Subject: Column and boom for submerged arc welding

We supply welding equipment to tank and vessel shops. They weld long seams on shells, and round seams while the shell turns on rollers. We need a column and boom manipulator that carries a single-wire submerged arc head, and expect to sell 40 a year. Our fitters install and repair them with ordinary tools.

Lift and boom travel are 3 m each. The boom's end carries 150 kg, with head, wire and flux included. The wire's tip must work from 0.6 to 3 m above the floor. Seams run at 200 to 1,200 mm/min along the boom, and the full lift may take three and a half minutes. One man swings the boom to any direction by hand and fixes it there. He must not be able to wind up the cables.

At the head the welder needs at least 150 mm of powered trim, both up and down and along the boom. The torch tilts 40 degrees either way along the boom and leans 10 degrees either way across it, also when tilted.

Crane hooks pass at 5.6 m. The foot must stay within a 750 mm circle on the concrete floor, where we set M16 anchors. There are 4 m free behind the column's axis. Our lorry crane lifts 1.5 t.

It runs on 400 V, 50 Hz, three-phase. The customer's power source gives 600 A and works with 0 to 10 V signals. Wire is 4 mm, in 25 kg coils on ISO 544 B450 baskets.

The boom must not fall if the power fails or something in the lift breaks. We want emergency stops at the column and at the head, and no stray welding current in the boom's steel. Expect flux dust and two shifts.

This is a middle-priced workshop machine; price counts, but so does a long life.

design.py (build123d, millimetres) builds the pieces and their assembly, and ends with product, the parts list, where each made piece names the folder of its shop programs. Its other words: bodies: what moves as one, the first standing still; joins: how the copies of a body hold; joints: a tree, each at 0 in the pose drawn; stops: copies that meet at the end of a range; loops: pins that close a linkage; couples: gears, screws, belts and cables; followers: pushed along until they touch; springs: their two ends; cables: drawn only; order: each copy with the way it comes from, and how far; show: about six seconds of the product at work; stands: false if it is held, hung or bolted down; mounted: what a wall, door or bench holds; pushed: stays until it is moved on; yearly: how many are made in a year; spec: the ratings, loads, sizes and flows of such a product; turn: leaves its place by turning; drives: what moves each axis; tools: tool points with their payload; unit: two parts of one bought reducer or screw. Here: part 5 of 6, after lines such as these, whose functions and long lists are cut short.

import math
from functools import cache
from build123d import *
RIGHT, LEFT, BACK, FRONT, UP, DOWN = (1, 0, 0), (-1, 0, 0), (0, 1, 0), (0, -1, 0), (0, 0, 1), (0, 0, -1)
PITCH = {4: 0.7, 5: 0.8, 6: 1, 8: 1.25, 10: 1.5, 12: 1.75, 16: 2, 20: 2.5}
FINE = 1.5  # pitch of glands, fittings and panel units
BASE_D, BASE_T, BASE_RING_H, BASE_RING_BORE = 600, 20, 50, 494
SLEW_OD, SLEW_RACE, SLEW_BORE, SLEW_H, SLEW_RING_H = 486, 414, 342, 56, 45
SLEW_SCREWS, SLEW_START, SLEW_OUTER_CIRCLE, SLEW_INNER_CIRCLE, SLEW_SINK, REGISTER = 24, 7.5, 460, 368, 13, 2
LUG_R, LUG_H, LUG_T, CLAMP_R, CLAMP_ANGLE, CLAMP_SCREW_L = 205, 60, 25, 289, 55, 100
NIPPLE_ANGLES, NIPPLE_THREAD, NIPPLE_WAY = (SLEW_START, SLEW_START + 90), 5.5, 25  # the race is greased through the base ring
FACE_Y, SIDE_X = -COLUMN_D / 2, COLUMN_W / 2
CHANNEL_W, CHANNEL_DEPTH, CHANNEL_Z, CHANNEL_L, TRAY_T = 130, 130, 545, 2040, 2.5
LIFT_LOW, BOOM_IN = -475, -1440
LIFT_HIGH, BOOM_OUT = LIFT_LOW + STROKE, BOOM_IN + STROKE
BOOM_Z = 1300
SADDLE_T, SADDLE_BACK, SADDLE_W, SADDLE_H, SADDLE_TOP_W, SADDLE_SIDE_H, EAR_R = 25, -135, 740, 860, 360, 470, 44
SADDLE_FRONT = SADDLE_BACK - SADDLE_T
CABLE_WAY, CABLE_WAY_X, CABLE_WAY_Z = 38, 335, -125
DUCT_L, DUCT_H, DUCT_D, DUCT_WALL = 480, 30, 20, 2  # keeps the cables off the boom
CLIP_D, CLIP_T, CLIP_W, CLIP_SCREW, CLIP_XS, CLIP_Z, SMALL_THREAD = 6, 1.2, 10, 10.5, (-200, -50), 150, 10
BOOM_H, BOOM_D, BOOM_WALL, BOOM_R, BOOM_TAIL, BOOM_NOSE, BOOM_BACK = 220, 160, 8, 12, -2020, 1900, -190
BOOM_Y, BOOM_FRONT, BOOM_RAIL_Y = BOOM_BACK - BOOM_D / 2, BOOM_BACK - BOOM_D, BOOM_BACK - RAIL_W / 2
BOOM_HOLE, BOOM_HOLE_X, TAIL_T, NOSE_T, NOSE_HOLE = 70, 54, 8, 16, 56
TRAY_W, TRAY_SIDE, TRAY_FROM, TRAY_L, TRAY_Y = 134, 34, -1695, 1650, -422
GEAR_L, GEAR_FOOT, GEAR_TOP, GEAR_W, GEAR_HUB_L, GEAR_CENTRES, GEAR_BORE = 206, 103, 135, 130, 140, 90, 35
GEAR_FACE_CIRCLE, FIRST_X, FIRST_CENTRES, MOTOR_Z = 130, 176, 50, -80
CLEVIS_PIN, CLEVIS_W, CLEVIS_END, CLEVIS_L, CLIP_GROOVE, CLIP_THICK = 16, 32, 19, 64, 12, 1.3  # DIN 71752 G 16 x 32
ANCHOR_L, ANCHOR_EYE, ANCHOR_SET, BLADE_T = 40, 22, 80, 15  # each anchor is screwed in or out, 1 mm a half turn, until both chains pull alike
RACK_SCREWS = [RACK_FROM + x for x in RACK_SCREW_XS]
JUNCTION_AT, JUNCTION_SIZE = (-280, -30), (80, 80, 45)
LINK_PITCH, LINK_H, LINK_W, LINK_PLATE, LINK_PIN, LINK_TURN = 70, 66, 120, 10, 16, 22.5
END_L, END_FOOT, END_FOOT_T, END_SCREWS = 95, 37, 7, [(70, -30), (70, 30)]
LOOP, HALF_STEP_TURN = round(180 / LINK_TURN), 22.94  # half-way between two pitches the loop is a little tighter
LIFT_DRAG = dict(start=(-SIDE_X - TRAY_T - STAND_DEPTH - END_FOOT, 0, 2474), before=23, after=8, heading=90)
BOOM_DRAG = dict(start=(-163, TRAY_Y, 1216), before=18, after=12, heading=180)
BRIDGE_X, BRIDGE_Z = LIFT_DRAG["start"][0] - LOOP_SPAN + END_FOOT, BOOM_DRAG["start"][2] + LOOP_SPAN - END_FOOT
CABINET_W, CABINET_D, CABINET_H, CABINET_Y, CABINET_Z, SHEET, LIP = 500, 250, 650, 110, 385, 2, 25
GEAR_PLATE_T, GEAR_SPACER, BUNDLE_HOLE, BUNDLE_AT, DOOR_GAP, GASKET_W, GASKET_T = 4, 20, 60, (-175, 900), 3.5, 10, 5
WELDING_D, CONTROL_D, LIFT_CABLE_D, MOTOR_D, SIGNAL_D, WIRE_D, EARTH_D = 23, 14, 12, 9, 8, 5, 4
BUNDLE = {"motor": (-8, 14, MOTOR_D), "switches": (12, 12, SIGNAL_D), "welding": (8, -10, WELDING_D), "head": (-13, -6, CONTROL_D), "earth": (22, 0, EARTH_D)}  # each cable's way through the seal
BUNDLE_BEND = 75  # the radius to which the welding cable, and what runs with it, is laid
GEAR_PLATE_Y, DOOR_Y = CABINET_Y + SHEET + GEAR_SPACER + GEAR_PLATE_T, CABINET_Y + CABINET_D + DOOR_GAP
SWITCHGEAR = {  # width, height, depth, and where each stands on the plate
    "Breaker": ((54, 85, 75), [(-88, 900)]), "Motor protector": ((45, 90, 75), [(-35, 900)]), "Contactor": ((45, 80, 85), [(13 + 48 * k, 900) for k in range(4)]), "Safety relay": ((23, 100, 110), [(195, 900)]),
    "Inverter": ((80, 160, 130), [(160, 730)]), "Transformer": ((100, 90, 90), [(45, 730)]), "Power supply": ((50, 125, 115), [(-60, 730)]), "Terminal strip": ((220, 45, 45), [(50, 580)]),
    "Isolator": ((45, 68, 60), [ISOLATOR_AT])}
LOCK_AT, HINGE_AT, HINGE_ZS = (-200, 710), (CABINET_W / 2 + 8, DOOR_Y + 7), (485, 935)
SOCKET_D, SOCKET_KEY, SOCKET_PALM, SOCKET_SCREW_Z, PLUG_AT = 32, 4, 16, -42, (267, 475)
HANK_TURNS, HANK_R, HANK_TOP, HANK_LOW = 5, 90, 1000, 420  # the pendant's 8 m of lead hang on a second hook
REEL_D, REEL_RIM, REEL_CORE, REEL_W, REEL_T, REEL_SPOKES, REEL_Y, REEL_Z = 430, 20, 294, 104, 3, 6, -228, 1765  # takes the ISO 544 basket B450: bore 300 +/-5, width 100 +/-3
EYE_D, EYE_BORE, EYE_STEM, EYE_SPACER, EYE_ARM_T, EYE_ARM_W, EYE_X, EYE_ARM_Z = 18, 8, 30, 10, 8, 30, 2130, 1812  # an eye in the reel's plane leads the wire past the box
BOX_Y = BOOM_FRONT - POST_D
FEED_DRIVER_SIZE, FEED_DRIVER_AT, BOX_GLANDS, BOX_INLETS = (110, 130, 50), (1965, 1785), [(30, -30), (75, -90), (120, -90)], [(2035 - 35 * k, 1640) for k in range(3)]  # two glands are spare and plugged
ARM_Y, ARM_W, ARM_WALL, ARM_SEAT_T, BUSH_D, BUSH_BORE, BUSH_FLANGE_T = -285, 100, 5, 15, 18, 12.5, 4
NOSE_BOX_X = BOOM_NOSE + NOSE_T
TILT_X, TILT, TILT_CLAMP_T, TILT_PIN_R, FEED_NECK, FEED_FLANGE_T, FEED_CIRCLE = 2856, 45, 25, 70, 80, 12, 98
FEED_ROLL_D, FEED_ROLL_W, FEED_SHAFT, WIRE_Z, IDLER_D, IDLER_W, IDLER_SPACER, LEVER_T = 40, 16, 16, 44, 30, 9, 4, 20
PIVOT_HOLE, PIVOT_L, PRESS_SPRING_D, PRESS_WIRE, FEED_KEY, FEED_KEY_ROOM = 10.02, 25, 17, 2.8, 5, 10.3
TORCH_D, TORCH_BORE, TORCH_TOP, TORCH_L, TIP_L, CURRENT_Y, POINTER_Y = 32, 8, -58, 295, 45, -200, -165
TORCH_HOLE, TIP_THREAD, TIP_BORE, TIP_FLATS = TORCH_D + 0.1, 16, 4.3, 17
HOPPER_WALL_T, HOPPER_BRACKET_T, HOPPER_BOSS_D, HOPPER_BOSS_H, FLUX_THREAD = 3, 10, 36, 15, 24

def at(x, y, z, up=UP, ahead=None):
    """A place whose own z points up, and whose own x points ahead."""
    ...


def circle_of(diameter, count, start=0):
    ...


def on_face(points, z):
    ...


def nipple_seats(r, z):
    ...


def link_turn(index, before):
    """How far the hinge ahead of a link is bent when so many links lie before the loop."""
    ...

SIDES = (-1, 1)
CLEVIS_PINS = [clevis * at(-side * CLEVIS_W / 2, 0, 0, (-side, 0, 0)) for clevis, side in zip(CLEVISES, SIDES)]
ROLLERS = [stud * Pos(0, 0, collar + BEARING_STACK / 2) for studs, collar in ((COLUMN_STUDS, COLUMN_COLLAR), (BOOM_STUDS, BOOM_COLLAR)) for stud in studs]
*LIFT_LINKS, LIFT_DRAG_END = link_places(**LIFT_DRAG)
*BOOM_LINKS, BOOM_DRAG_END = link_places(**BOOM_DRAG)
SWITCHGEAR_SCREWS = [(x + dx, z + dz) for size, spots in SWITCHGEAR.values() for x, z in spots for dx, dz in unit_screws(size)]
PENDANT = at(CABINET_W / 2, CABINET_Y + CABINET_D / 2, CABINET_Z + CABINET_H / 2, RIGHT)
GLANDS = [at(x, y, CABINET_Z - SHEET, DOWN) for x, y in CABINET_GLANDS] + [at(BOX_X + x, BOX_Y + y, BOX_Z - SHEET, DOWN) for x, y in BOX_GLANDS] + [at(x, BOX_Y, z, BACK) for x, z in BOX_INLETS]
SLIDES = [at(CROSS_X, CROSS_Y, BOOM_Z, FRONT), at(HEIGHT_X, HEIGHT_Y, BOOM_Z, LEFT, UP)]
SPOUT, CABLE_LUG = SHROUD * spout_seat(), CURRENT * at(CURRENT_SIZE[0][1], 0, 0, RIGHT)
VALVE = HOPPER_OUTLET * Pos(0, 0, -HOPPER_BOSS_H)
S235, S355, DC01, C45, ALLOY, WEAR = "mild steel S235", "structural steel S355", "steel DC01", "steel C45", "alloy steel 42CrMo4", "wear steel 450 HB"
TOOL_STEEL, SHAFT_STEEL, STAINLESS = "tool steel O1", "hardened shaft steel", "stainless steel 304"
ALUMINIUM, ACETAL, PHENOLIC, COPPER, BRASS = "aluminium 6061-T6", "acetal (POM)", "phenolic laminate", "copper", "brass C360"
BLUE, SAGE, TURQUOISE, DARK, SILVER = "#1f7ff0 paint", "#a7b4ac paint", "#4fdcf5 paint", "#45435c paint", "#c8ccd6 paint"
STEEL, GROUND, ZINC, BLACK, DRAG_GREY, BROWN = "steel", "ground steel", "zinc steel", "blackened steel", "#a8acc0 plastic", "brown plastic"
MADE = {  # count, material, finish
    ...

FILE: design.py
    "Saddle plate": (1, S355, SAGE), "Stop lug": (1, S355, SAGE), "Switch mount": (2, S235, SAGE), "Switch plate": (2, S235, ZINC), "Switch carrier": (2, S235, ZINC),
    "Column stud": (4, ALLOY, STEEL), "Boom stud": (4, ALLOY, STEEL), "Roller": (8, C45, GROUND),
    "End cap": (9, S235, ZINC), "Keeper": (4, S355, SAGE), "Catch shaft": (1, ALLOY, BLACK), "Pawl": (1, WEAR, BLACK), "Catch lever": (1, WEAR, BLACK), "Catch lug": (2, WEAR, BLACK), "Catch spring": (1, "spring steel", BLACK),
    "Adjuster plate": (1, S235, SAGE), "Boom pinion": (1, ALLOY, STEEL), "Bridge": (1, S235, SILVER), "Bridge foot": (1, S235, SILVER),
    "Boom": (1, S355, BLUE), "Boom rail": (2, C45, STEEL), "Tail plate": (1, S235, BLUE), "Nose plate": (1, S235, BLUE), "Boom rack": (1, C45, STEEL), "Boom striker": (2, S235, ZINC),
    "Tray bracket": (3, S235, BLUE), "Boom tray": (1, DC01, SILVER),
    "Cabinet shell": (1, DC01, BLUE), "Cabinet roof": (1, DC01, BLUE), "Cabinet floor": (1, DC01, BLUE), "Cabinet door": (1, DC01, BLUE), "Pendant hook": (2, S235, BLUE), "Cabinet lip": (2, DC01, BLUE), "Gear plate": (1, S235, ZINC),
    "Post": (1, S235, DARK), "Spindle": (1, S235, DARK), "Reel hub": (1, ACETAL, "black plastic"), "Reel flange": (2, S235, ZINC), "Reel rung": (REEL_SPOKES, S235, ZINC),
    "Box shell": (1, DC01, TURQUOISE), "Box roof": (1, DC01, TURQUOISE), "Box floor": (1, DC01, TURQUOISE), "Box panel": (1, DC01, DARK),
    "Nose box": (1, S355, TURQUOISE), "Insulator": (1, PHENOLIC, BROWN), "Insulating bush": (4, PHENOLIC, BROWN), "Arm flange": (1, S235, DARK), "Arm": (1, S355, DARK), "Arm seat": (1, S235, DARK),
    "Slide block": (2, ALUMINIUM, DARK), "Slide rod": (4, SHAFT_STEEL, GROUND), "Slide rack": (2, C45, BLACK), "Slide end": (4, S235, DARK), "Slide pinion": (2, C45, BLACK),
    "Link plate": (1, S235, DARK), "Carrier plate": (1, S235, DARK), "Swivel plate": (1, S235, DARK), "Tilt clamp": (1, S235, DARK),
    "Feeder plate": (1, ALUMINIUM, SILVER), "Feed roll": (1, TOOL_STEEL, STEEL), "Pressure arm": (1, ALUMINIUM, "aluminium"), "Pressure spring": (1, "spring steel", BLACK), "Inlet guide": (1, BRASS, "brass"),
    "Straightener": (1, ALUMINIUM, DARK), "Torch holder": (1, ALUMINIUM, "aluminium"), "Contact tube": (1, COPPER, "nickel"), "Contact tip": (1, COPPER, "copper"), "Current clamp": (1, BRASS, "brass"),
    "Pointer": (1, S235, ZINC), "Flux shroud": (1, STAINLESS, "stainless steel"), "Flux spout": (1, STAINLESS, "stainless steel"),
    "Hopper wrap": (1, DC01, TURQUOISE), "Hopper wall": (1, DC01, TURQUOISE), "Hopper side": (2, DC01, TURQUOISE), "Hopper rim": (1, DC01, TURQUOISE), "Hopper boss": (1, S235, TURQUOISE), "Hopper bracket": (1, S235, TURQUOISE),
    "Hopper pad": (1, S235, TURQUOISE), "Slew pin": (4, S355, BLUE), "Cable duct": (1, S235, SAGE), "Eye arm": (1, S235, DARK), "Lock strip": (1, S235, ZINC),
    "Feeder insulator": (1, PHENOLIC, BROWN), "Feeder bush": (4, PHENOLIC, BROWN), "Tilt sleeve": (1, PHENOLIC, BROWN), "Pointer holder": (1, PHENOLIC, BROWN), "Shroud collar": (1, PHENOLIC, BROWN)}

STANDARD = {  # count, size
    "Base screw": (SLEW_SCREWS, "ISO4762 M12x45"), "Foot screw": (SLEW_SCREWS, "ISO4762 M12x45"), "Stop screw": (10, "ISO4762 M8x70"), "Channel screw": (8, "ISO7380 M6x10"), "Earth screw": (2, "ISO7380 M6x10"), "Top screw": (4, "ISO4762 M12x40"),
    "Gearbox screw": (4, "ISO4762 M12x45"), "Gearbox nut": (4, "ISO4032 M12"), "Sprocket set screw": (2, "ISO4026 M8x16"), "Clevis clip": (2, "DIN6799 12"), "Stud nut": (8, "ISO7040 M20"), "End cap screw": (9, "ISO4762 M10x25"),
    "Keeper screw": (4, "ISO4762 M16x50"), "Catch screw": (6, "ISO4762 M12x50"), "Catch post": (1, "ISO4017 M10x80"), "Spring post": (1, "ISO4017 M10x60"), "Slack switch screw": (2, "ISO4762 M4x25"), "Switch screw": (8, "ISO4762 M4x20"),
    "Switch plate washer": (4, "ISO7089 M6"), "Switch plate screw": (4, "ISO7380 M6x16"), "Switch carrier screw": (4, "ISO4762 M6x35"), "Junction screw": (2, "ISO4762 M4x12"),
    "Adjuster washer": (4, "ISO7089 M10"), "Adjuster screw": (4, "ISO4762 M10x35"), "Boom gearbox screw": (4, "ISO10642 M10x25"), "Bridge screw": (2, "ISO4762 M10x35"), "Drag chain screw": (8, "ISO7380 M6x16"),
    "Rack screw": (len(RACK_SCREWS), "ISO10642 M8x35"), "Striker screw": (4, "ISO10642 M6x35"), "Tray screw": (4, "ISO7380 M6x16"), "Cabinet screw": (4, "ISO4762 M8x16"),
    "Switchgear screw": (len(SWITCHGEAR_SCREWS), "ISO4762 M4x8"), "Post screw": (4, "ISO4762 M8x16"), "Hub screw": (3, "ISO7380 M6x16"), "Reel washer": (1, "ISO7089 M16"),
    "Reel wave washer": (1, "DIN137 M16"), "Reel nut": (1, "ISO7040 M16"), "Box screw": (4, "ISO7380 M6x10"), "Driver screw": (2, "ISO4762 M4x8"), "Panel screw": (4, "ISO7380 M4x8"), "Clinch nut": (6, "CLINCH M4"),
    "Nose screw": (4, "ISO4762 M12x25"), "Arm screw": (4, "ISO4762 M12x40"), "Seat screw": (4, "ISO4762 M8x25"), "Rod screw": (8, "ISO4762 M12x30"), "Slide rack screw": (4, "ISO10642 M8x35"),
    "Pinion set screw": (2, "ISO4026 M5x5"), "Slide motor screw": (8, "ISO4762 M6x70"), "Link plate screw": (4, "ISO4762 M8x25"), "Carrier screw": (4, "ISO4762 M8x25"), "Tilt screw": (1, "ISO4762 M10x50"),
    "Feed motor screw": (4, "ISO7380 M8x25"), "Swivel washer": (2, "ISO7089 M10"), "Swivel screw": (2, "ISO4762 M10x25"), "Feed roll screw": (1, "ISO4762 M6x12"), "Inlet screw": (2, "ISO4762 M6x50"), "Straightener screw": (2, "ISO4762 M8x35"),
    "Pressure roll inner ring": (1, "BEARING 6200"), "Pressure roll": (1, "BEARING 6200"), "Idler screw": (4, "ISO4762 M10x30"),
    "Setting screw": (1, "ISO4762 M10x45"), "Setting washer": (1, "ISO7089 M10"), "Setting nut": (1, "ISO4032 M10"), "Holder screw": (2, "ISO4762 M8x30"),
    "Current screw": (1, "ISO4762 M10x40"), "Lug screw": (1, "ISO4762 M10x20"), "Lug bolt": (1, "ISO4762 M10x35"), "Lug nut": (1, "ISO4032 M10"), "Holder set screw": (1, "ISO4026 M8x10"), "Shroud screw": (2, "ISO7380 M4x8"), "Hopper washer": (2, "ISO7089 M8"),
    "Anchor nut": (2, "ISO4035 M16"), "Arm washer": (4, "ISO7089 M12"), "Lock screw": (1, "ISO4762 M5x10"), "Spring post nut": (2, "ISO4032 M10"),
    "Clip screw": (3, "ISO7380 M4x10"), "Earth washer": (1, "ISO7089 M6"), "Eye nut": (2, "ISO4032 M8")}


def threads(d, depth, places, male=False, pitch=None):
    """Threads that run down from each place."""
    ends = [(place.position, (place * Pos(0, 0, -depth)).position) for place in (p if isinstance(p, Location) else Pos(p) for p in places)]
    return [{"male": male, "d": d, "pitch": pitch or PITCH[d], "from": [round(v, 2) for v in start], "to": [round(v, 2) for v in end]} for start, end in ends]


def star_knob(count, d, length, across=32, grams=20, finish="black plastic"):
    return count, f"star knob screw M{d} x {length}, {across} across", "steel", finish, grams, threads(d, length, [Pos()], True)


SLEWING_RING = "four-point slewing ring 486 x 342 x 56, without teeth, sealed, outer ring counterbored and inner ring tapped"
LIFT_GEARMOTOR = "brake motor 400 V 0.37 kW IEC 71 with double worm gearbox 050/090, 600:1"
BOOM_GEARMOTOR = "motor 400 V 0.25 kW IEC 71 with double worm gearbox 050/090, 200:1"
TAPER_BEARING, LIMIT_SWITCH = "taper roller bearing 30205, 25 x 52 x 16.25", "roller plunger limit switch 250 V 5 A, IP67"
DRAG_CHAIN, SLIDE_GEARMOTOR, FEED_GEARMOTOR = "drag chain 50 x 100, R180, with end brackets and strain relief combs", "DC motor 24 V 40 W, suppressed, with worm gearbox, 20 N m at 6 rpm", "DC wire feed motor 42 V 120 W, suppressed, with planetary gearbox and insulated output shaft, 20 N m at 32 rpm"
GUIDE_PULLEY, GROOVED_ROLL = "wire guide pulley 70 x 9 with ball bearing, bore 10", "V-groove wire straightening roll 30 x 9 with ball bearing, bore 10"
ISOLATOR_HANDLE = "door handle of the isolator, for padlocks, with its shaft coupling"
GEARBOX_THREADS = threads(10, 20, on_face(circle_of(GEAR_FACE_CIRCLE, 4, 45), GEAR_HUB_L / 2))
ORIGIN = [Pos()]
BARREL = threads(22, 16, ORIGIN, True, FINE)
GREY_PLASTIC, BLACK_PLASTIC, RUBBER, EARTH = "light grey plastic", "black plastic", "black rubber", "#9acd32 plastic"

UNITS = {  # count, what is sold, material, finish, grams, threads
    "Slewing outer ring": (1, SLEWING_RING, "steel", BLACK, 15500, threads(8, NIPPLE_THREAD + 2, nipple_seats(SLEW_OD / 2, SLEW_H / 2), pitch=1)),
    "Grease nipple": (2, "grease nipple DIN 71412 A M8 x 1", "steel", ZINC, 5, threads(8, NIPPLE_THREAD, ORIGIN, True, 1)),
    "Locating pin": (4, "slotted spring pin ISO 8752 6 x 30", "spring steel", BLACK, 4),
    "Slewing inner ring": (1, SLEWING_RING, "steel", BLACK, 14500, threads(12, SLEW_RING_H, on_face(circle_of(SLEW_INNER_CIRCLE, SLEW_SCREWS, SLEW_START), SLEW_H))),
    "Clamp screw": star_knob(4, 16, CLAMP_SCREW_L, 63, 330, DARK),
    "Buffer": (5, "rubber buffer 30 x 20 with stud M8", "rubber", RUBBER, 30, threads(8, 12, ORIGIN, True)),
    "Column grommet": (1, "rubber grommet for a 12 cable and a 30 hole in 8 mm", "rubber", RUBBER, 9), "Channel grommet": (1, "rubber grommet for a 60 hole in 2.5 mm", "rubber", RUBBER, 6),
    "Cabinet grommet": (1, "rubber grommet for five cables and a 60 hole in 2 mm", "rubber", RUBBER, 16), "Small grommet": (1, "rubber grommet for a 12 cable and a 30 hole in 2 mm", "rubber", RUBBER, 5),
    "Boom grommet": (1, "rubber grommet for a 70 hole in 8 mm", "rubber", RUBBER, 10), "Saddle grommet": (2, "rubber sleeve grommet for a 38 hole in 25 mm", "rubber", RUBBER, 12),
    "Blind grommet": (1, "blind grommet for a 20 hole in 2 mm", "rubber", "white rubber", 2), "Column gland": (1, "cable gland M20 x 1.5", "PA6", GREY_PLASTIC, 12, threads(20, 10, ORIGIN, True, FINE)),
    "Duct bush": (2, "rubber end bush for a 30 x 20 x 2 cable duct", "rubber", RUBBER, 2), "Cable clip": (3, "nylon P-clip for a 6 cable, hole 4.4", "PA6", "white plastic", 0.6),
    "Nose grommet": (1, "rubber sleeve grommet for a 56 hole in 24 mm", "rubber", RUBBER, 18), "Arm grommet": (1, "rubber sleeve grommet for a 56 hole in 33 mm", "rubber", RUBBER, 24),
    "Lift gearbox": (1, LIFT_GEARMOTOR, "aluminium", SILVER, 9000, GEARBOX_THREADS), "Lift wheel": (1, LIFT_GEARMOTOR, "bronze", STEEL, 5000), "Lift worm": (1, LIFT_GEARMOTOR, "steel", STEEL, 2500),
    "Lift stator": (1, LIFT_GEARMOTOR, "aluminium", SILVER, 4600), "Lift rotor": (1, LIFT_GEARMOTOR, "steel", STEEL, 2100), "Lift cowl": (1, LIFT_GEARMOTOR, "steel", SILVER, 400),
    "Lift brake": (1, LIFT_GEARMOTOR, "steel", BLACK, 1100),
    "Boom gearbox": (1, BOOM_GEARMOTOR, "aluminium", SILVER, 9000, GEARBOX_THREADS), "Boom wheel": (1, BOOM_GEARMOTOR, "bronze", STEEL, 5000), "Boom worm": (1, BOOM_GEARMOTOR, "steel", STEEL, 2500),
    "Boom stator": (1, BOOM_GEARMOTOR, "aluminium", SILVER, 4200), "Boom rotor": (1, BOOM_GEARMOTOR, "steel", STEEL, 1900), "Boom cowl": (1, BOOM_GEARMOTOR, "steel", SILVER, 400),
    "Long key": (2, "parallel key DIN 6885 A 10 x 8 x 100", "steel", STEEL, 61), "Short key": (2, "parallel key DIN 6885 A 10 x 8 x 56", "steel", STEEL, 34),
    "Chain anchor": (2, "chain anchor bolt M16 for 12B-1", "steel", BLACK, 135, threads(16, ANCHOR_L, ORIGIN, True)), "Chain end link": (4, "connecting link of roller chain ISO 606 12B-1", "steel", STEEL, 45),
    "Clevis": (2, "clevis DIN 71752 G 16 x 32", "steel", ZINC, 290, threads(16, CLEVIS_L - CLEVIS_W, [(0, 0, CLEVIS_L)])), "Clevis pin": (2, "clevis pin 16 x 36 with head and groove", "steel", ZINC, 62),
    "Bearing seal": (16, "Nilos ring 30205 AV", "steel", ZINC, 4),
    "Stud washer": (8, "large washer ISO 7093 20, 21 x 60 x 4", "steel", ZINC, 78), "Bearing cup": (16, TAPER_BEARING, "bearing steel 100Cr6", GROUND, 50), "Bearing cone": (16, TAPER_BEARING, "bearing steel 100Cr6", GROUND, 100),
    "Cap shim": (8, "shim ring DIN 988 12 x 18 x 0.5", "steel", STEEL, 0.6), "Switch carrier washer": (4, "thick washer DIN 7349 6.4 x 17 x 3", "steel", ZINC, 5),
    "Limit switch": (5, LIMIT_SWITCH, "zinc", DARK, 140), "Switch plunger": (5, LIMIT_SWITCH, "steel", STEEL, 15), "Junction box": (1, "junction box 80 x 80 with terminals, IP65", "PC", GREY_PLASTIC, 150),
    "Drag link": (len(LIFT_LINKS + BOOM_LINKS), DRAG_CHAIN, "PA6-GF30", DRAG_GREY, 150), "Drag chain root": (2, DRAG_CHAIN, "PA6-GF30", DRAG_GREY, 210), "Drag chain end": (2, DRAG_CHAIN, "PA6-GF30", DRAG_GREY, 210),
    "Cabinet standoff": (4, "hexagon standoff M8 x 20, male and female", "steel", ZINC, 21, threads(8, 10, ORIGIN, True) + threads(8, 14, [(0, 0, GEAR_SPACER)])),
    "Isolator": (1, "isolator 3-pole 400 V 20 A, with shaft to the door", "PA6", GREY_PLASTIC, 260),

    "Breaker": (1, "circuit breaker 3-pole 400 V C10", "PA6", GREY_PLASTIC, 350), "Contactor": (4, "contactor 3-pole 400 V 9 A, coil 24 V", "PA6", GREY_PLASTIC, 350),
    "Motor protector": (1, "motor protection switch 400 V 1 to 1.6 A, trips on phase loss", "PA6", GREY_PLASTIC, 290), "Earth stud": (2, "earthing weld stud M6 x 20 with ring lug, washers and nuts", "steel", ZINC, 12),
    "Earth lug": (1, "ring lug 6 mm2 M6 with toothed washer", "copper", "tin", 1.5), "Door gasket": (1, "self-adhesive EPDM foam strip 10 x 5", "foam", RUBBER, 15),
    "Safety relay": (1, "emergency stop relay 24 V, two channels", "PA6", "yellow plastic", 200), "Inverter": (1, "inverter 400 V 0.37 kW 1.3 A with safe torque off", "PC", BLACK_PLASTIC, 1300),
    "Transformer": (1, "control transformer 400 V to 24 V and 42 V, 320 VA, fused", "steel", BLACK, 4500), "Power supply": (1, "power supply 400 V to 24 V DC 5 A", "aluminium", "aluminium", 700),
    "Terminal strip": (1, "terminal strip 50 x 1.5 mm2 with earth bar and brake rectifier", "PA6", GREY_PLASTIC, 400),
    "Gland": (len(GLANDS), "cable gland M20 x 1.5", "PA6", GREY_PLASTIC, 12, threads(20, 10, ORIGIN, True, FINE)),
    "Welding socket": (1, "insulated twist-lock welding panel socket 600 A, M32 x 1.5", "brass", BLACK_PLASTIC, 300, threads(SOCKET_D, 14, ORIGIN, True, FINE)),
    "Socket nut": (1, "insulating lock nut M32 x 1.5", "PA6", BLACK_PLASTIC, 8, threads(SOCKET_D, 10, [(0, 0, 10)], pitch=FINE)),
    "Gland nut": (len(GLANDS), "gland lock nut M20 x 1.5", "PA6", GREY_PLASTIC, 2, threads(20, 5, [(0, 0, 5)], pitch=FINE)),
    "Hinge pin leaf": (2, "weld-on lift-off hinge 60", "steel", BLUE, 55), "Hinge door leaf": (2, "weld-on lift-off hinge 60", "steel", BLUE, 45),
    "Lock body": (1, "quarter-turn cabinet lock with wing knob", "zinc", "chrome", 35, threads(22, 12, ORIGIN, True, FINE)), "Lock tongue": (1, "cranked tongue for a cabinet lock", "steel", ZINC, 20),
    "Lock knob": (1, "quarter-turn cabinet lock with wing knob", "zinc", BLACK_PLASTIC, 70, threads(5, 12, [at(0, 0, -15.5, DOWN)])),
    "Lock nut": (1, "lock nut M22 x 1.5", "steel", ZINC, 10, threads(22, 5, [(0, 0, 5)], pitch=FINE)),
    "Power lamp": (1, "22 mm pilot lamp 24 V, front", "PC", "white plastic", 15, BARREL), "Push button": (4, "22 mm push button, front", "PC", "white plastic", 15, BARREL),
    "Stop button": (2, "22 mm latching emergency stop button, front", "PC", "red plastic", 40, BARREL),
    "Isolator handle": (1, ISOLATOR_HANDLE, "PC", "red plastic", 70, BARREL), "Isolator coupling": (1, ISOLATOR_HANDLE, "PA6", BLACK_PLASTIC, 25, threads(22, 16, ORIGIN, pitch=FINE)),
    "Meter": (2, "panel meter 72 x 72, input 0 to 10 V, scaled in volts or amps, with spring clips", "PC", BLACK_PLASTIC, 150), "Knob": (2, "22 mm potentiometer 10k, knob", "PC", "white plastic", 35, BARREL),
    "Selector": (3, "22 mm selector switch, front", "PC", "white plastic", 20, BARREL),
    "Contact block": (12, "rear body of a 22 mm panel unit, with terminals", "PA6", BLACK_PLASTIC, 35, threads(22, 16, ORIGIN, pitch=FINE)),
    "Pendant": (1, "pendant station 24 V, eight buttons, speed knob with readout and emergency stop, on 8 m of lead", "ABS", "yellow plastic", 800),
    "Feed driver": (1, "wire feed and slide controller 42 V 8 A", "aluminium", "aluminium", 700),
    "Slide bush": (8, "flanged composite bush 25 x 28 x 21.5, flange 35, PTFE on steel", "steel", ZINC, 23), "Pinion bush": (2, "flanged composite bush 20 x 23 x 16.5, flange 30, PTFE on steel", "steel", ZINC, 15),
    "Slide gearbox": (2, SLIDE_GEARMOTOR, "aluminium", SILVER, 650), "Slide motor": (2, SLIDE_GEARMOTOR, "steel", "#8f90b4 paint", 950), "Slide motor shaft": (2, SLIDE_GEARMOTOR, "steel", STEEL, 85),
    "Feed motor": (1, FEED_GEARMOTOR, "steel", DARK, 4800, threads(8, FEED_FLANGE_T, on_face(circle_of(FEED_CIRCLE, 4, 45), 0))),
    "Feed shaft": (1, FEED_GEARMOTOR, "steel", STEEL, 220, threads(6, 14, [(0, 0, WIRE_Z + FEED_ROLL_W / 2 - 0.5)])),
    "Tilt pin": (1, "hardened dowel pin 8 m6 x 50, ISO 8734", "steel", GROUND, 20), "Swivel pin": (1, "hardened dowel pin 10 m6 x 24, ISO 8734", "steel", GROUND, 15),
    "Circlip": (1, "circlip DIN 471 80 x 2.5", "spring steel", BLACK, 33), "Feed washer": (1, "washer DIN 440 6.6 x 22 x 2", "steel", ZINC, 5),
    "Pivot screw": (1, "shoulder screw ISO 7379 10 x 25, M8", "steel", BLACK, 29, threads(8, 13, [(0, 0, -PIVOT_L)], True)), "Pivot spacer": (1, "spacer ring 10.5 x 16 x 4", "steel", ZINC, 4),
    "Pressure knob": star_knob(1, 8, 80, 63, 70, "yellow plastic"), "Torch knob": star_knob(2, 8, 20), "Hopper knob": star_knob(2, 8, 20), "Setting knob": star_knob(1, 8, 60, grams=35),
    "Reel knob": star_knob(3, 6, 12, grams=14), "Slide knob": star_knob(2, 6, 10, grams=22), "Strip shim": (1, "shim ring DIN 988 6 x 12 x 0.3", "steel", STEEL, 0.2), "Pointer knob": star_knob(1, 5, 10, 25, 7),
    "Wire eye": (2, "ceramic wire eye, bore 8, on a stem M8 x 30", "steel", "white plastic", 22, threads(8, EYE_STEM, ORIGIN, True)), "Eye spacer": (1, "spacer sleeve 8.4 x 18 x 10", "steel", ZINC, 16),
    "Idler spacer": (5, "spacer ring 10.5 x 16 x 4", "steel", ZINC, 4), "Guide wheel": (1, GUIDE_PULLEY, "steel", ZINC, 230), "Guide wheel inner ring": (1, GUIDE_PULLEY, "steel", GROUND, 9),
    "Straightening roll": (3, GROOVED_ROLL, "steel", GROUND, 23), "Straightening inner ring": (3, GROOVED_ROLL, "steel", GROUND, 9), "Cable lug": (2, "tubular cable lug 150 mm2 M10", "copper", "tin", 110),
    "Valve body": (1, "flux plug valve M24 x 1.5, 16 mm bore, with hose tail", "aluminium", "aluminium", 120, threads(FLUX_THREAD, 12, [(0, 0, 12)], True, FINE)),
    "Valve plug": (1, "flux plug valve M24 x 1.5, 16 mm bore, with hose tail", "steel", ZINC, 130)}

PLANNED_THREADS = {  # where two made pieces screw together
    "Contact tip": threads(12, TIP_THREAD - 3.5, [(0, 0, TIP_THREAD)], True), "Contact tube": threads(12, TIP_THREAD + 4, [at(0, 0, -TORCH_L, DOWN)])}
COUNT = {name: line[0] for table in (MADE, STANDARD, UNITS) for name, line in table.items()}


def each(*names):
    """All copies of the named pieces."""
    return [f"{name}-{k + 1}" for name in names for k in range(COUNT[name])]


def some(name, first, last=None):
    return [f"{name}-{k}" for k in range(first, (last or first) + 1)]


def point(place, x=0, y=0, z=0):
    return [round(v, 3) for v in (place * Pos(x, y, z)).position]


def way(place, direction=UP):
    """A direction of a place, in the machine's axes."""
    return [round(v, 4) for v in (place * Pos(direction)).position - place.position]


def hinge(name, on, place, **more):
    """A body of this name that turns about the z axis of a place."""
    return {"name": name, "type": "hinge", "on": on, "moves": name, "at": point(place), "axis": way(place), **more}


def slide(name, on, place, axis, stroke, **more):
    return {"name": name, "type": "slide", "on": on, "moves": name, "at": point(place), "axis": list(axis), "range": list(stroke), **more}


def put(copies, side, travel=60, **more):
    return {"put": copies, "from": list(side), "travel": travel, **more}


def in_turn(copies, side, travel=60):
    """One step a copy, for copies that touch each other or come from sides of their own."""
    sides = side if isinstance(side, list) else [side] * len(copies)
    return [put([copy], one, travel) for copy, one in zip(copies, sides)]


def group(name, first, *steps):
    """Built aside on its first copies."""
    return {"group": name, "steps": [{"put": first}, *flat(steps)]}


def flat(steps):
    return [step for item in steps for step in (item if isinstance(item, list) else [item])]


def welds(base, *names):
    return [[copy, base, "weld"] for copy in each(*names)]


# The links of a drag chain that bend somewhere in the stroke are bodies; the others stay with the chain's ends.
LINK_STEP, SHOW_LIFT, SHOW_BOOM = 2 * LINK_PITCH, 8, 11
LIFT_BENT = range(math.floor(LIFT_DRAG["before"] - LIFT_HIGH / LINK_STEP), math.ceil(LIFT_DRAG["before"] - LIFT_LOW / LINK_STEP) + LOOP - 1)
BOOM_BENT = range(math.floor(BOOM_DRAG["before"] + BOOM_IN / LINK_STEP), math.ceil(BOOM_DRAG["before"] + BOOM_OUT / LINK_STEP) + LOOP - 1)
DRAGS = {  # the body at the root, the links' places and copies, those that bend, and the links before the loop
    "lift": ("column", LIFT_LINKS + [LIFT_DRAG_END], some("Drag link", 1, len(LIFT_LINKS)), LIFT_BENT, LIFT_DRAG["before"]),
    "boom": ("boom", BOOM_LINKS + [BOOM_DRAG_END], some("Drag link", len(LIFT_LINKS) + 1, COUNT["Drag link"]), BOOM_BENT, BOOM_DRAG["before"])}


def link_body(drag, index):
    root, _, _, bent, _ = DRAGS[drag]
    return root if index < bent.start else f"{drag} link {index + 1}" if index in bent else "saddle"


def links_on(body):
    return [copy for drag, (_, _, copies, _, _) in DRAGS.items() for index, copy in enumerate(copies) if link_body(drag, index) == body]


def link_hinges():
    return [hinge(link_body(drag, k), link_body(drag, k - 1), places[k] * Rot(-90, 0, 0), range=[-1 - link_turn(k, before), 31 - link_turn(k, before)], limp=True)
            for drag, (_, places, _, bent, before) in DRAGS.items() for k in bent]


def travel_to(lift, boom, seconds, **more):
    angles = {}
    for (drag, (_, _, _, _, before)), shift, reach in zip(DRAGS.items(), (-lift, boom), ((-SHOW_LIFT, 0), (0, SHOW_BOOM))):
        angles |= {link_body(drag, k): link_turn(k, before + shift) - link_turn(k, before) for k in range(before + reach[0], before + reach[1] + LOOP)}
    return {"move": {"lift": lift * LINK_STEP, "boom": boom * LINK_STEP, **angles, **more}, "seconds": seconds, "steady": True}


def cable(d, *route, finish=RUBBER):
    """Each stage of the route is a body, a point and a direction."""
    return {"d": d, "finish": finish, "through": [[body, [round(v, 1) for v in spot], list(heading)] for body, spot, heading in route]}


def through_drag(drag, y, backward=False):
    places = DRAGS[drag][1]
    route = [(link_body(drag, k), point(place, LINK_PITCH / 2, y), way(place, LEFT if backward else RIGHT)) for k, place in enumerate(places)]
    return route[::-1] if backward else route


def steps_for_roller(k):
    """Cups and cones put into the roller, then the stud through them and the cap onto the stud."""
    stud, out = each("Column stud", "Boom stud")[k - 1], way(ROLLERS[k - 1])
    back = [-v for v in out]
    return [group(f"roller {k}", some("Roller", k), put(some("Bearing cup", k) + some("Bearing cone", k), back, 30), put(some("Bearing cup", k + 8) + some("Bearing cone", k + 8), out, 30),
                  put(some("Bearing seal", k), back, 20), put([stud], back, 70), put(some("Bearing seal", k + 8), out, 20), put(some("Cap shim", k), out, 20), put(some("End cap", k), out, 20), put(some("End cap screw", k), out, 40)),
            put([f"@roller {k}"], out, 120), put(some("Stud washer", k), back, 50), put(some("Stud nut", k), back, 50)]


def steps_for_slide(k):
    """Block, rods, rack, ends and gearmotor of one slide."""
    frame = SLIDES[k - 1]
    ahead, behind, top = way(frame, RIGHT), way(frame, LEFT), way(frame)
    return [group(f"slide {k}", some("Slide block", k), put(some("Slide bush", 4 * k - 3, 4 * k - 2), behind, 30), put(some("Slide bush", 4 * k - 1, 4 * k), ahead, 30), put(some("Pinion bush", k), top, 70),
                  put(some("Slide rod", 2 * k - 1, 2 * k) + some("Slide rack", k), ahead, 340), put(some("Slide end", 2 * k - 1), behind, 20),
                  put(some("Rod screw", 4 * k - 3, 4 * k - 2) + some("Slide rack screw", 2 * k - 1), behind, 50),
                  *([group("far end", some("Slide end", 2), put(each("Link plate"), BACK, 20)), put(["@far end"], ahead, 40)] if k == 1 else [put(some("Slide end", 4), ahead, 20)]),
                  put(some("Rod screw", 4 * k - 1, 4 * k) + some("Slide rack screw", 2 * k), ahead, 50),
                  group(f"slide drive {k}", some("Slide gearbox", k) + some("Slide motor", k) + some("Slide motor shaft", k), put(some("Slide pinion", k), way(frame, DOWN), 50), put(some("Pinion set screw", k), way(frame, BACK), 20)),
                  put([f"@slide drive {k}"], top, 80), put(some("Slide motor screw", 4 * k - 3, 4 * k), top, 90))]


def steps_for_anchor(k):
    pin = CLEVIS_PINS[k - 1]
    return [group(f"anchor {k}", some("Chain anchor", k), in_turn(some("Anchor nut", k) + some("Clevis", k), DOWN)), put([f"@anchor {k}"], UP), put(some("Clevis pin", k), way(pin), 40), put(some("Clevis clip", k), way(pin, FRONT), 20)]


def steps_for_stop(k, side, pointing):
    return [group(f"stop {k}", some("Stop block", k), put(some("Buffer", k), pointing, 30)), put([f"@stop {k}"], side, 80), put(some("Stop screw", 2 * k - 1, 2 * k), side, 90)]


def steps_for_drag(k, drag, root_side, end_side):
    _, _, links, _, _ = DRAGS[drag]
    return [put(some("Drag chain root", k), root_side, 80), put(some("Drag chain screw", 2 * k - 1, 2 * k), root_side, 30), put(some("Drag chain end", k), end_side, 80), put(some("Drag chain screw", 2 * k + 3, 2 * k + 4), end_side, 30),
            *[{"put": [link], "in_place": "threaded"} for link in links]]  # the chain is laid in as one length and clicked to its brackets


LIFT_PARTS = each("Lift gearbox", "Lift stator", "Lift cowl", "Lift brake")
BOOM_DRIVE_PARTS = each("Boom gearbox", "Boom stator", "Boom cowl")
DOOR_FRONTS = each("Power lamp", "Isolator handle") + some("Push button", 1, 3) + some("Stop button", 1)
PANEL_FRONTS = each("Meter", "Knob", "Selector") + some("Push button", 4) + some("Stop button", 2)
HOPPER_PARTS = each("Hopper wrap", "Hopper wall", "Hopper side", "Hopper rim", "Hopper boss", "Hopper pad")
ROLLER_AXES = [f"roller {k}" for k in range(1, 9)]
PLUNGERS, TAILS = [f"plunger {k}" for k in range(1, 6)], ["tail 1", "tail 2"]
WIRE_ROLLS = ["guide wheel"] + [f"straightening roll {k}" for k in range(1, 4)]
PER_DEGREE = math.pi / 180

BODIES = {
    "base": each("Base plate", "Base ring", "Slewing outer ring", "Base screw", "Grease nipple") + some("Slew pin", 1, 3), "stop arm": each("Stop arm"),
    "column": each("Slewing inner ring", "Foot plate", "Foot screw", "Column", "Gusset", "Clamp lug", "Clamp screw", "Column rail", "Safety rack", "Peg", "Lift striker", "Cabinet bar", "Top flange", "Cable channel", "Chain stand",
                   "Channel screw", "Column grommet", "Column gland", "Channel grommet", "Top plate", "Top screw", "Gearbox pad", "Gearbox screw", "Gearbox nut", "Cabinet shell", "Cabinet roof", "Cabinet floor", "Cabinet lip", "Cabinet standoff", "Gear plate", "Cabinet screw",
                   *SWITCHGEAR, "Switchgear screw", "Cabinet grommet", "Small grommet", "Hinge pin leaf", "Pendant", "Pendant hook", "Welding socket", "Socket nut", "Blind grommet")
              + some("Slew pin", 4) + some("Locating pin", 1, 2) + some("Cable lug", 2) + each("Lug bolt", "Lug nut")
              + LIFT_PARTS + each("Earth lug", "Earth washer", "Earth screw") + some("Earth stud", 1) + some("Stop block", 1, 3) + some("Buffer", 1, 3) + some("Stop screw", 1, 6) + some("Gland", 1, 3) + some("Gland nut", 1, 3) + some("Drag chain root", 1) + some("Drag chain screw", 1, 2) + links_on("column"),
    "door": each("Cabinet door", "Door gasket", "Hinge door leaf", "Lock body", "Lock nut", "Isolator coupling") + some("Earth stud", 2) + DOOR_FRONTS + some("Contact block", 1, 5), "lock": each("Lock knob", "Lock tongue", "Lock screw"),
    "sprockets": each("Lift wheel", "Sprocket shaft", "Short key", "Sprocket spacer", "Sprocket", "Sprocket set screw") + some("Long key", 1), "lift worm": each("Lift worm"), "lift rotor": each("Lift rotor"),
    **{name: some("Tail weight", k) + some("Chain end link", k) for k, name in enumerate(TAILS, 1)},
    "saddle": each("Saddle plate", "Stop lug", "Switch mount", "Column stud", "Boom stud", "Stud washer", "Stud nut", "Bearing cone", "Bearing seal", "Cap shim", "Keeper", "Keeper screw", "Catch lug", "Catch screw", "Catch spring", "Limit switch", "Switch screw",
                   "Switch plate", "Switch plate washer", "Switch plate screw", "Switch carrier", "Switch carrier washer", "Switch carrier screw", "Saddle grommet", "Cable duct", "Duct bush", "Slack switch screw", "Spring post",
                   "Junction box", "Junction screw", "Adjuster plate", "Adjuster washer", "Adjuster screw", "Boom gearbox screw", "Bridge", "Bridge foot", "Bridge screw", "Drag chain end")
              + BOOM_DRIVE_PARTS + some("End cap", 1, 8) + some("End cap screw", 1, 8) + some("Spring post nut", 2) + some("Cable clip", 1, 2) + some("Clip screw", 1, 2) + some("Drag chain screw", 5, 8) + links_on("saddle"),
    **{name: some("Roller", k) + some("Bearing cup", k) + some("Bearing cup", k + 8) for k, name in enumerate(ROLLER_AXES, 1)},
    **{name: some("Switch plunger", k) for k, name in enumerate(PLUNGERS, 1)},
    "catch": each("Catch shaft", "Pawl", "Catch lever", "Catch post", "Clevis", "Clevis pin", "Clevis clip", "Anchor nut", "Chain anchor") + some("Spring post nut", 1) + some("Chain end link", 3, 4),
    "pinion": each("Boom wheel", "Boom pinion") + some("Long key", 2) + some("End cap", 9) + some("End cap screw", 9), "boom worm": each("Boom worm"), "boom rotor": each("Boom rotor"),
    "boom": each("Boom", "Boom rail", "Tail plate", "Nose plate", "Boom rack", "Rack screw", "Boom striker", "Striker screw", "Tray bracket", "Boom tray", "Tray screw", "Boom grommet", "Post", "Post screw", "Spindle",
                 "Reel washer", "Reel wave washer", "Reel nut", "Box shell", "Box roof", "Box floor", "Clinch nut", "Box screw", "Feed driver", "Driver screw", "Box panel", "Panel screw", "Nose box", "Nose screw", "Nose grommet", "Arm grommet", "Insulator",
                 "Insulating bush", "Arm washer", "Arm screw", "Arm flange", "Arm", "Arm seat", "Seat screw", "Eye arm", "Eye spacer")
            + some("Wire eye", 1) + some("Eye nut", 1) + some("Locating pin", 3, 4) + some("Cable clip", 3) + some("Clip screw", 3) + some("Pinion bush", 1) + some("Slide knob", 1)
            + PANEL_FRONTS + some("Contact block", 6, 12) + some("Gland", 4, 9) + some("Gland nut", 4, 9) + some("Stop block", 4, 5) + some("Buffer", 4, 5) + some("Stop screw", 7, 10) + some("Drag chain root", 2)
            + some("Drag chain screw", 3, 4) + links_on("boom") + some("Slide block", 1) + some("Slide bush", 1, 4) + some("Slide gearbox", 1) + some("Slide motor", 1) + some("Slide motor screw", 1, 4),
    "reel": each("Reel hub", "Reel flange", "Reel rung", "Hub screw", "Reel knob"),
    "cross slide": each("Link plate", "Link plate screw", "Strip shim", "Lock strip") + some("Slide knob", 2) + some("Pinion bush", 2) + some("Slide rod", 1, 2) + some("Slide rack", 1) + some("Slide end", 1, 2) + some("Rod screw", 1, 4) + some("Slide rack screw", 1, 2)
                   + some("Slide block", 2) + some("Slide bush", 5, 8) + some("Slide gearbox", 2) + some("Slide motor", 2) + some("Slide motor screw", 5, 8),
    "lead": each("Swivel plate", "Tilt clamp", "Tilt screw", "Hopper bracket"), "hopper": HOPPER_PARTS + each("Hopper washer", "Hopper knob", "Valve body"),
    "height slide": each("Carrier plate", "Carrier screw", "Swivel pin", "Swivel washer", "Swivel screw") + some("Slide rod", 3, 4) + some("Slide rack", 2) + some("Slide end", 3, 4) + some("Rod screw", 5, 8) + some("Slide rack screw", 3, 4),
    **{name: some("Slide motor shaft", k) + some("Slide pinion", k) + some("Pinion set screw", k) for k, name in enumerate(("cross pinion", "height pinion"), 1)},
    "tilt": each("Feed motor", "Circlip", "Feeder plate", "Feeder insulator", "Feeder bush", "Feed motor screw", "Tilt pin", "Tilt sleeve", "Pivot spacer", "Pivot screw", "Pressure spring", "Pressure knob", "Inlet guide", "Inlet screw",
                 "Straightener", "Straightener screw", "Guide wheel inner ring", "Straightening inner ring", "Setting screw", "Setting washer", "Setting nut", "Setting knob", "Torch holder", "Holder screw", "Contact tube", "Contact tip",
                 "Current clamp", "Current screw", "Pointer holder", "Holder set screw", "Pointer knob")
            + some("Torch knob", 1) + some("Cable lug", 1) + each("Lug screw") + some("Wire eye", 2) + some("Eye nut", 2) + some("Idler spacer", 2, 5) + some("Idler screw", 2, 4),
    **{name: [copy] for name, copy in zip(WIRE_ROLLS, each("Guide wheel", "Straightening roll"))},
    "pointer": each("Pointer"), "shroud": each("Shroud collar", "Flux shroud", "Shroud screw", "Flux spout") + some("Torch knob", 2),
    "wire feed": each("Feed shaft", "Feed roll", "Feed washer", "Feed roll screw"),
    "pressure arm": each("Pressure arm", "Pressure roll inner ring") + some("Idler spacer", 1) + some("Idler screw", 1), "pressure roll": each("Pressure roll"), "flux valve": each("Valve plug"),
    **{link_body(drag, k): [copies[k]] for drag, (_, _, copies, bent, _) in DRAGS.items() for k in bent}}

ORDER = flat([
    {"put": each("Base plate")}, put(each("Base ring") + some("Slew pin", 1, 3), UP), put(each("Slewing outer ring", "Slewing inner ring"), UP, 80), put(each("Base screw"), UP, 80),
    in_turn(each("Grease nipple"), [way(seat) for seat in nipple_seats(0, 0)], 80), put(each("Stop arm"), UP),
    group("column", each("Foot plate"), put(some("Slew pin", 4), DOWN), put(each("Column"), UP, 20), in_turn(each("Gusset"), [way(Rot(0, 0, 90 * (k // 2)), RIGHT) for k in range(8)], 150), put(each("Clamp lug"), UP), put(each("Clamp screw"), UP, 120),
          in_turn(each("Column rail", "Safety rack"), FRONT), put(each("Peg"), LEFT), put(each("Lift striker"), RIGHT), put(each("Cabinet bar", "Top flange"), BACK, 120)),
    put(["@column"], UP, 120), [{"put": [screw], "path": [[0, 0, 170], [round(x), round(y), 0]]} for screw, (x, y) in zip(each("Foot screw"), circle_of(BASE_D, SLEW_SCREWS, SLEW_START))],
    put(each("Column grommet", "Column gland"), BACK, 20), put(each("Earth lug", "Earth washer"), LEFT, 30), put(each("Earth screw"), LEFT, 30), steps_for_stop(1, FRONT, UP), steps_for_stop(2, FRONT, UP),
    group("saddle", each("Saddle plate"), put(each("Stop lug", "Switch mount"), BACK), put(each("Cable duct"), FRONT), in_turn(each("Duct bush"), [LEFT, RIGHT], 20), put(each("Keeper"), BACK), put(each("Keeper screw"), FRONT), *[steps_for_roller(k) for k in range(1, 9)],
          group("catch", each("Catch shaft"), put(each("Pawl"), LEFT, 80), put(each("Catch lever"), RIGHT, 80), in_turn(each("Catch lug"), [LEFT, RIGHT])), put(["@catch"], UP, 160), put(each("Catch screw"), FRONT),
          group("catch spring", each("Catch spring"), put(each("Catch post", "Spring post"), FRONT, 90), put(each("Spring post nut"), BACK, 80)), put(["@catch spring"], FRONT, 80), steps_for_anchor(1), steps_for_anchor(2),
          put(each("Junction box") + some("Cable clip", 1, 2), BACK), put(some("Limit switch", 5) + some("Switch plunger", 5), BACK), put(each("Junction screw", "Slack switch screw") + some("Clip screw", 1, 2), BACK),
          put(each("Switch carrier", "Saddle grommet"), FRONT), put(each("Switch carrier washer"), BACK), put(each("Switch carrier screw"), BACK),
          put(some("Limit switch", 3, 4) + some("Switch plunger", 3, 4), FRONT), put(some("Switch screw", 5, 8), FRONT)),
    put(["@saddle"], UP, 4000), put(each("Switch plate"), RIGHT, 100), put(each("Switch plate washer"), BACK, 30), put(each("Switch plate screw"), BACK, 30),
    put(some("Limit switch", 1, 2) + some("Switch plunger", 1, 2), RIGHT, 100), put(some("Switch screw", 1, 4), BACK, 40), steps_for_stop(3, RIGHT, DOWN),
    *[[group(tail, some("Tail weight", k), {"put": some("Chain end link", k), "in_place": "opened"}), put([f"@{tail}"], UP, 1000)] for k, tail in enumerate(TAILS, 1)], put(some("Locating pin", 1, 2), UP, 30),
    group("lift drive", each("Top plate"), put(each("Gearbox pad"), UP), put(LIFT_PARTS + each("Lift wheel", "Lift worm", "Lift rotor"), UP, 100), in_turn(each("Gearbox nut"), [LEFT, RIGHT, LEFT, RIGHT]), put(each("Gearbox screw"), DOWN, 70),
          group("sprocket shaft", each("Sprocket shaft"), put(some("Long key", 1), BACK, 20)), put(["@sprocket shaft"], RIGHT, 260),
          in_turn(each("Sprocket spacer"), [LEFT, RIGHT], 80), in_turn(each("Short key"), BACK, 20), in_turn(each("Sprocket"), [LEFT, RIGHT], 80), put(each("Sprocket set screw"), BACK, 30)),
    put(["@lift drive"], UP, 100), put(each("Top screw"), UP), [{"put": [link], "in_place": "opened"} for link in some("Chain end link", 3, 4)],
    group("boom", each("Boom"), in_turn(each("Boom rail"), [DOWN, UP]), put(each("Tail plate"), LEFT), put(each("Nose plate"), RIGHT), put(some("Locating pin", 3, 4), RIGHT, 30), put(each("Tray bracket"), DOWN), put(each("Boom rack"), BACK), put(each("Rack screw"), BACK)),
    put(["@boom"], RIGHT, 2600), put(each("Boom striker"), BACK), put(each("Striker screw"), BACK), steps_for_stop(4, BACK, RIGHT), steps_for_stop(5, BACK, LEFT), put(each("Boom grommet"), FRONT, 20),
    group("boom drive", BOOM_DRIVE_PARTS + each("Boom wheel", "Boom worm", "Boom rotor"), put(each("Adjuster plate"), FRONT), put(each("Boom gearbox screw"), FRONT),
          group("pinion", each("Boom pinion"), put(some("Long key", 2), RIGHT, 20)), put(["@pinion"], FRONT, 180), put(some("End cap", 9), BACK, 20), put(some("End cap screw", 9), BACK, 40)),
    put(["@boom drive"], BACK, 330), put(each("Adjuster washer"), BACK, 450), put(each("Adjuster screw"), BACK, 450),
    group("channel", each("Cable channel"), put(each("Chain stand"), LEFT, 150), put(each("Channel grommet"), BACK, 20)), put(["@channel"], LEFT, 250), put(each("Channel screw"), LEFT, 30),
    group("bridge", each("Bridge"), put(each("Bridge foot"), DOWN)), put(["@bridge"], LEFT, 250), put(each("Bridge screw"), BACK, 50), put(each("Boom tray"), UP, 100), put(each("Tray screw"), UP, 30),
    steps_for_drag(1, "lift", LEFT, LEFT), steps_for_drag(2, "boom", UP, UP),
    group("cabinet", each("Cabinet shell"), put(each("Cabinet roof"), UP), put(each("Cabinet floor"), DOWN), put(each("Cabinet lip"), BACK), put(some("Earth stud", 1), LEFT),
          put(each("Hinge pin leaf", "Pendant hook"), RIGHT), put(some("Gland", 1, 3) + each("Welding socket"), DOWN, 70), put(some("Gland nut", 1, 3) + each("Socket nut"), UP, 70),
          [{"put": [copy], "path": [[x, 0, 0], [0, 200, 0]]} for copy, x in zip(some("Cable lug", 2) + each("Lug bolt", "Lug nut"), (10, 40, -15))],
          put(each("Cabinet grommet", "Small grommet"), FRONT, 20), put(each("Blind grommet"), LEFT, 20)),
    put(["@cabinet"], BACK), put(each("Cabinet standoff"), BACK, 300),
    group("gear plate", each("Gear plate"), put(each(*SWITCHGEAR), BACK), put(each("Switchgear screw"), BACK, 150)), put(["@gear plate"], BACK, 300), put(each("Cabinet screw"), BACK, 300),
    group("door", each("Cabinet door"), put(each("Hinge door leaf"), BACK), put(some("Earth stud", 2), FRONT, 30), put(each("Door gasket"), FRONT, 30), put(DOOR_FRONTS, BACK, 30),
          put(some("Contact block", 1, 5) + each("Isolator coupling"), FRONT, 30), put(each("Lock body", "Lock knob"), BACK), in_turn(each("Lock nut", "Lock tongue", "Lock screw"), FRONT, 30)),
    {"put": ["@door"], "turn": {"at": [*HINGE_AT, 0], "axis": list(DOWN), "angle": 90}, "path": [[0, 0, 25], [0, 100, 0]]}, {"put": each("Pendant"), "path": [[0, 0, 14], [60, 0, 0]]},
    group("nose", each("Nose box"), put(each("Insulator"), RIGHT), put(each("Insulating bush"), LEFT, 210), group("arm", each("Arm"), put(each("Arm flange"), LEFT), put(each("Arm seat"), FRONT)), put(["@arm"], RIGHT),
          put(each("Arm washer"), LEFT, 210), put(each("Arm screw"), LEFT, 230), in_turn(some("Cable clip", 3) + some("Clip screw", 3), FRONT, 20)),
    put(["@nose"], RIGHT), put(each("Nose screw"), RIGHT, 220), [{"put": each(name), "path": [[x, 0, 0], [0, 0, 150]]} for name, x in (("Nose grommet", 45), ("Arm grommet", -55))],
    steps_for_slide(1), put(["@slide 1"], FRONT, 100), put(each("Seat screw"), BACK, 40), steps_for_slide(2), put(["@slide 2"], FRONT, 200), put(each("Link plate screw"), BACK, 40),
    in_turn(each("Strip shim", "Lock strip"), UP, 30), put(each("Slide knob"), UP, 30),
    group("carrier", each("Carrier plate"), put(each("Swivel pin"), RIGHT)), put(["@carrier"], RIGHT), put(each("Carrier screw"), RIGHT, 40),
    group("swivel", each("Swivel plate"), put(each("Tilt clamp"), RIGHT), put(each("Hopper bracket"), RIGHT)), put(["@swivel"], RIGHT), put(each("Swivel washer"), RIGHT, 40), put(each("Swivel screw"), RIGHT, 40),
    group("feeder", each("Feed motor", "Feed shaft"), in_turn(each("Feeder insulator", "Feeder plate"), FRONT, 80), put(each("Feeder bush"), FRONT), put(each("Feed motor screw"), FRONT), in_turn(each("Tilt pin", "Tilt sleeve"), BACK),
          put(each("Feed roll"), FRONT), put(each("Feed washer"), FRONT),
          put(each("Feed roll screw"), FRONT), put(each("Inlet guide", "Straightener", "Torch holder"), FRONT), put(each("Inlet screw", "Straightener screw"), FRONT, 80), put(each("Holder screw"), BACK),
          put(each("Pressure arm"), LEFT, 100), in_turn(each("Pivot spacer", "Pivot screw"), FRONT), put(each("Pressure spring"), LEFT, 80), put(each("Pressure knob"), LEFT, 100), put(each("Idler spacer"), FRONT),
          put(each("Pressure roll inner ring", "Pressure roll"), FRONT), put(each("Guide wheel", "Guide wheel inner ring"), FRONT), [put(some("Straightening roll", k) + some("Straightening inner ring", k), FRONT) for k in range(1, 4)],
          put(each("Idler screw", "Setting screw") + some("Wire eye", 2), FRONT), in_turn(each("Setting washer", "Setting nut") + some("Eye nut", 2), BACK), put(each("Setting knob"), RIGHT)),
    put(["@feeder"], FRONT, 300), put(each("Circlip"), BACK, 250), put(each("Tilt screw"), RIGHT, 55),
    group("hopper", each("Hopper wrap"), put(each("Hopper wall"), LEFT), in_turn(each("Hopper side"), [BACK, FRONT]), put(each("Hopper rim"), UP), put(each("Hopper boss"), way(VALVE, DOWN)), put(each("Hopper pad"), LEFT),
          put(each("Valve body", "Valve plug"), way(VALVE, DOWN))),
    put(["@hopper"], FRONT, 300), put(each("Hopper washer"), LEFT, 20), put(each("Hopper knob"), LEFT, 25),
    group("torch", each("Contact tube"), put(each("Contact tip"), DOWN), put(each("Current clamp"), UP, 230), put(each("Current screw"), FRONT), in_turn(some("Cable lug", 1) + each("Lug screw"), RIGHT),
          put(each("Pointer holder"), UP, 200), put(each("Holder set screw"), RIGHT, 30), put(each("Pointer"), LEFT), put(each("Pointer knob"), UP, 30),
          group("shroud", each("Flux shroud"), put(each("Flux spout"), way(SPOUT), 40), put(each("Shroud collar"), UP, 30), in_turn(each("Shroud screw"), [FRONT, BACK], 20)), put(["@shroud"], DOWN, 200), put(some("Torch knob", 2), FRONT, 30)),
    put(["@torch"], DOWN, 100), put(some("Torch knob", 1), FRONT),
    group("post", each("Post"), put(each("Spindle", "Eye arm"), BACK), in_turn(each("Eye spacer") + some("Wire eye", 1), UP), put(some("Eye nut", 1), DOWN, 30)), put(["@post"], FRONT, 300), put(each("Post screw"), FRONT, 70),
    group("reel", some("Reel flange", 1), put(each("Reel rung", "Reel hub"), BACK, 30), put(each("Hub screw"), FRONT), put(some("Reel flange", 2), BACK), put(each("Reel knob"), BACK)),
    put(["@reel"], BACK, 160), in_turn(each("Reel washer", "Reel wave washer", "Reel nut"), BACK),
    group("box", each("Box shell"), put(each("Clinch nut"), BACK, 10), put(each("Box roof"), UP), put(each("Box floor"), DOWN), put(some("Gland", 4, 6), DOWN, 30), put(some("Gland", 7, 9), BACK, 30), put(some("Gland nut", 4, 6), UP, 30), put(some("Gland nut", 7, 9), FRONT, 200),
          put(each("Feed driver"), FRONT, 200), put(each("Driver screw"), FRONT, 200)),
    put(["@box"], FRONT, 100), put(each("Box screw"), FRONT, 200),
    group("panel", each("Box panel"), put(PANEL_FRONTS, FRONT, 30), put(some("Contact block", 6, 12), BACK, 30)), put(["@panel"], FRONT, 80), put(each("Panel screw"), FRONT, 30)])

TERMINAL_Y, TERMINAL_LOW, TERMINAL_HIGH, LOOM_Y = GEAR_PLATE_Y + 20, 557.5, 602.5, 285
GAP_Y, GAP_Z, DUCT_Y, CLIP_Y = (SADDLE_FRONT + BOOM_BACK) / 2, BOOM_Z + CABLE_WAY_Z, SADDLE_FRONT - DUCT_D / 2, CLIP_D / 2 + CLIP_T


def on(body, *stages):
    return [(body, spot, heading) for spot, heading in stages]


def to_saddle(name, y):
    """From inside the cabinet through its grommet, up the channel, round an open loop, and down and up the upright drag chain."""
    dx, dz, _ = BUNDLE[name]
    x, z, rise, top = BUNDLE_AT[0] + dx, BUNDLE_AT[1] + dz, -SIDE_X - 22, CHANNEL_Z + CHANNEL_L
    return on("column", ((x, 125, z), FRONT), ((x, y + BUNDLE_BEND, z), FRONT), ((x, y, z + BUNDLE_BEND), UP),
              ((rise, y, top), UP), ((rise - BUNDLE_BEND, y, top + BUNDLE_BEND), LEFT), ((rise - 2 * BUNDLE_BEND, y, top), DOWN)) + through_drag("lift", y)


def to_nose(y, lane, dz):
    """Over the bridge, along the lying drag chain and down the inside of the boom."""
    x, z = BRIDGE_X - END_FOOT, BRIDGE_Z + END_FOOT
    return (on("saddle", ((x, y, z), UP), ((x + 40, y - 72, z + 90 + dz), (0.5, -0.9, 0)), ((-345 - lane, TRAY_Y + 105, z + 20), FRONT), ((-450, TRAY_Y + lane, z), LEFT)) + through_drag("boom", lane, True)
            + on("boom", ((-70, TRAY_Y + lane, 1218), RIGHT), ((BOOM_HOLE_X, BOOM_FRONT, BOOM_Z + dz), (0.6, 0.8, 0.1)), ((200, ARM_Y, BOOM_Z + dz), RIGHT), ((NOSE_BOX_X + 10, ARM_Y, BOOM_Z + dz), RIGHT)))


def down_saddle(y, x):
    return on("saddle", ((BRIDGE_X - END_FOOT, y, 1560), UP), ((-540, y, 1600), RIGHT), ((x - 45, y - 30, 1590), RIGHT), ((x, y - 45, 1520), DOWN))


def through_saddle(side, dx, dz, bend=22):
    """Through one of the saddle's two cable holes: the left one forward, the right one backward."""
    x, z = side * CABLE_WAY_X + dx, GAP_Z + dz
    stages = [((x, SADDLE_BACK + 5, z), (0, side, 0)), ((x, DUCT_Y + bend, z), (0, side, 0)), ((x - side * 30, DUCT_Y, z), RIGHT)]
    return on("saddle", *stages[::-side])


def through_duct(dy, dz):
    return on("saddle", *[((side * (DUCT_L / 2 + 5), DUCT_Y + dy, GAP_Z + dz), RIGHT) for side in SIDES])


def switch_cable(k, dx, dz, *rest):
    return cable(WIRE_D, *on("saddle", ((JUNCTION_AT[0] - 35 + 6 * k, -110, BOOM_Z + JUNCTION_AT[1] - 40), DOWN)), *through_saddle(-1, dx, dz), *rest)


def from_head_box(k, y):
    """From the feed driver out of the box's back, down into the nose box and along the arm."""
    x, z = BOX_INLETS[k]
    return on("boom", ((x, BOX_Y - 28, 1720), DOWN), ((x, BOX_Y - 2, z), BACK), ((x, BOX_Y + 30, z), BACK), ((x, -320, z - 60), DOWN), ((x + 15, y, 1370), DOWN), ((x + 70, y, BOOM_Z + 12), RIGHT), ((2345, y, BOOM_Z + 12), RIGHT))


def pendant_hank():
    """The spare lead hangs in long turns over its hook."""
    y, half = PENDANT.position.Y, SIGNAL_D / 2
    turn = (((0, HANK_LOW), BACK), ((HANK_R, HANK_LOW + HANK_R), UP), ((HANK_R, HANK_TOP - HANK_R), UP), ((0, HANK_TOP + half), FRONT), ((-HANK_R, HANK_TOP - HANK_R), DOWN), ((-HANK_R, HANK_LOW + HANK_R), DOWN))
    return [("column", (CABINET_W / 2 + 6 + (SIGNAL_D + 0.5) * k, y + dy, z), heading) for k in range(HANK_TURNS) for (dy, z), heading in turn]

def cabinet_wires():
    """One loom from each piece of switchgear to the terminal strip."""
    units = [(size, spot) for name, (size, places) in SWITCHGEAR.items() if name not in ("Terminal strip", "Isolator") for spot in places]
    return [cable(WIRE_D, *on("column", ((x, GEAR_PLATE_Y + 0.65 * d, z - 0.4 * h), BACK), ((x, LOOM_Y, z - 0.4 * h - 25), DOWN), ((0.7 * x + 10, 220, TERMINAL_HIGH - 4), FRONT), ((0.7 * x + 10, GEAR_PLATE_Y + 29, TERMINAL_HIGH - 4), FRONT)))
            for (_, h, d), (x, z) in units]


def panel_wires(body, places):
    """A loom from one panel unit's terminals to the next one's."""
    looms = []
    for a, b in zip(places, places[1:]):
        across = b.position - a.position
        middle = (body, Vector(point(a, z=-72)) + across / 2, [round(v, 2) for v in across.normalized()])
        looms.append(cable(4, (body, point(a, 6, 0, -47), way(a, DOWN)), middle, (body, point(b, -6, 0, -47), way(b))))
    return looms
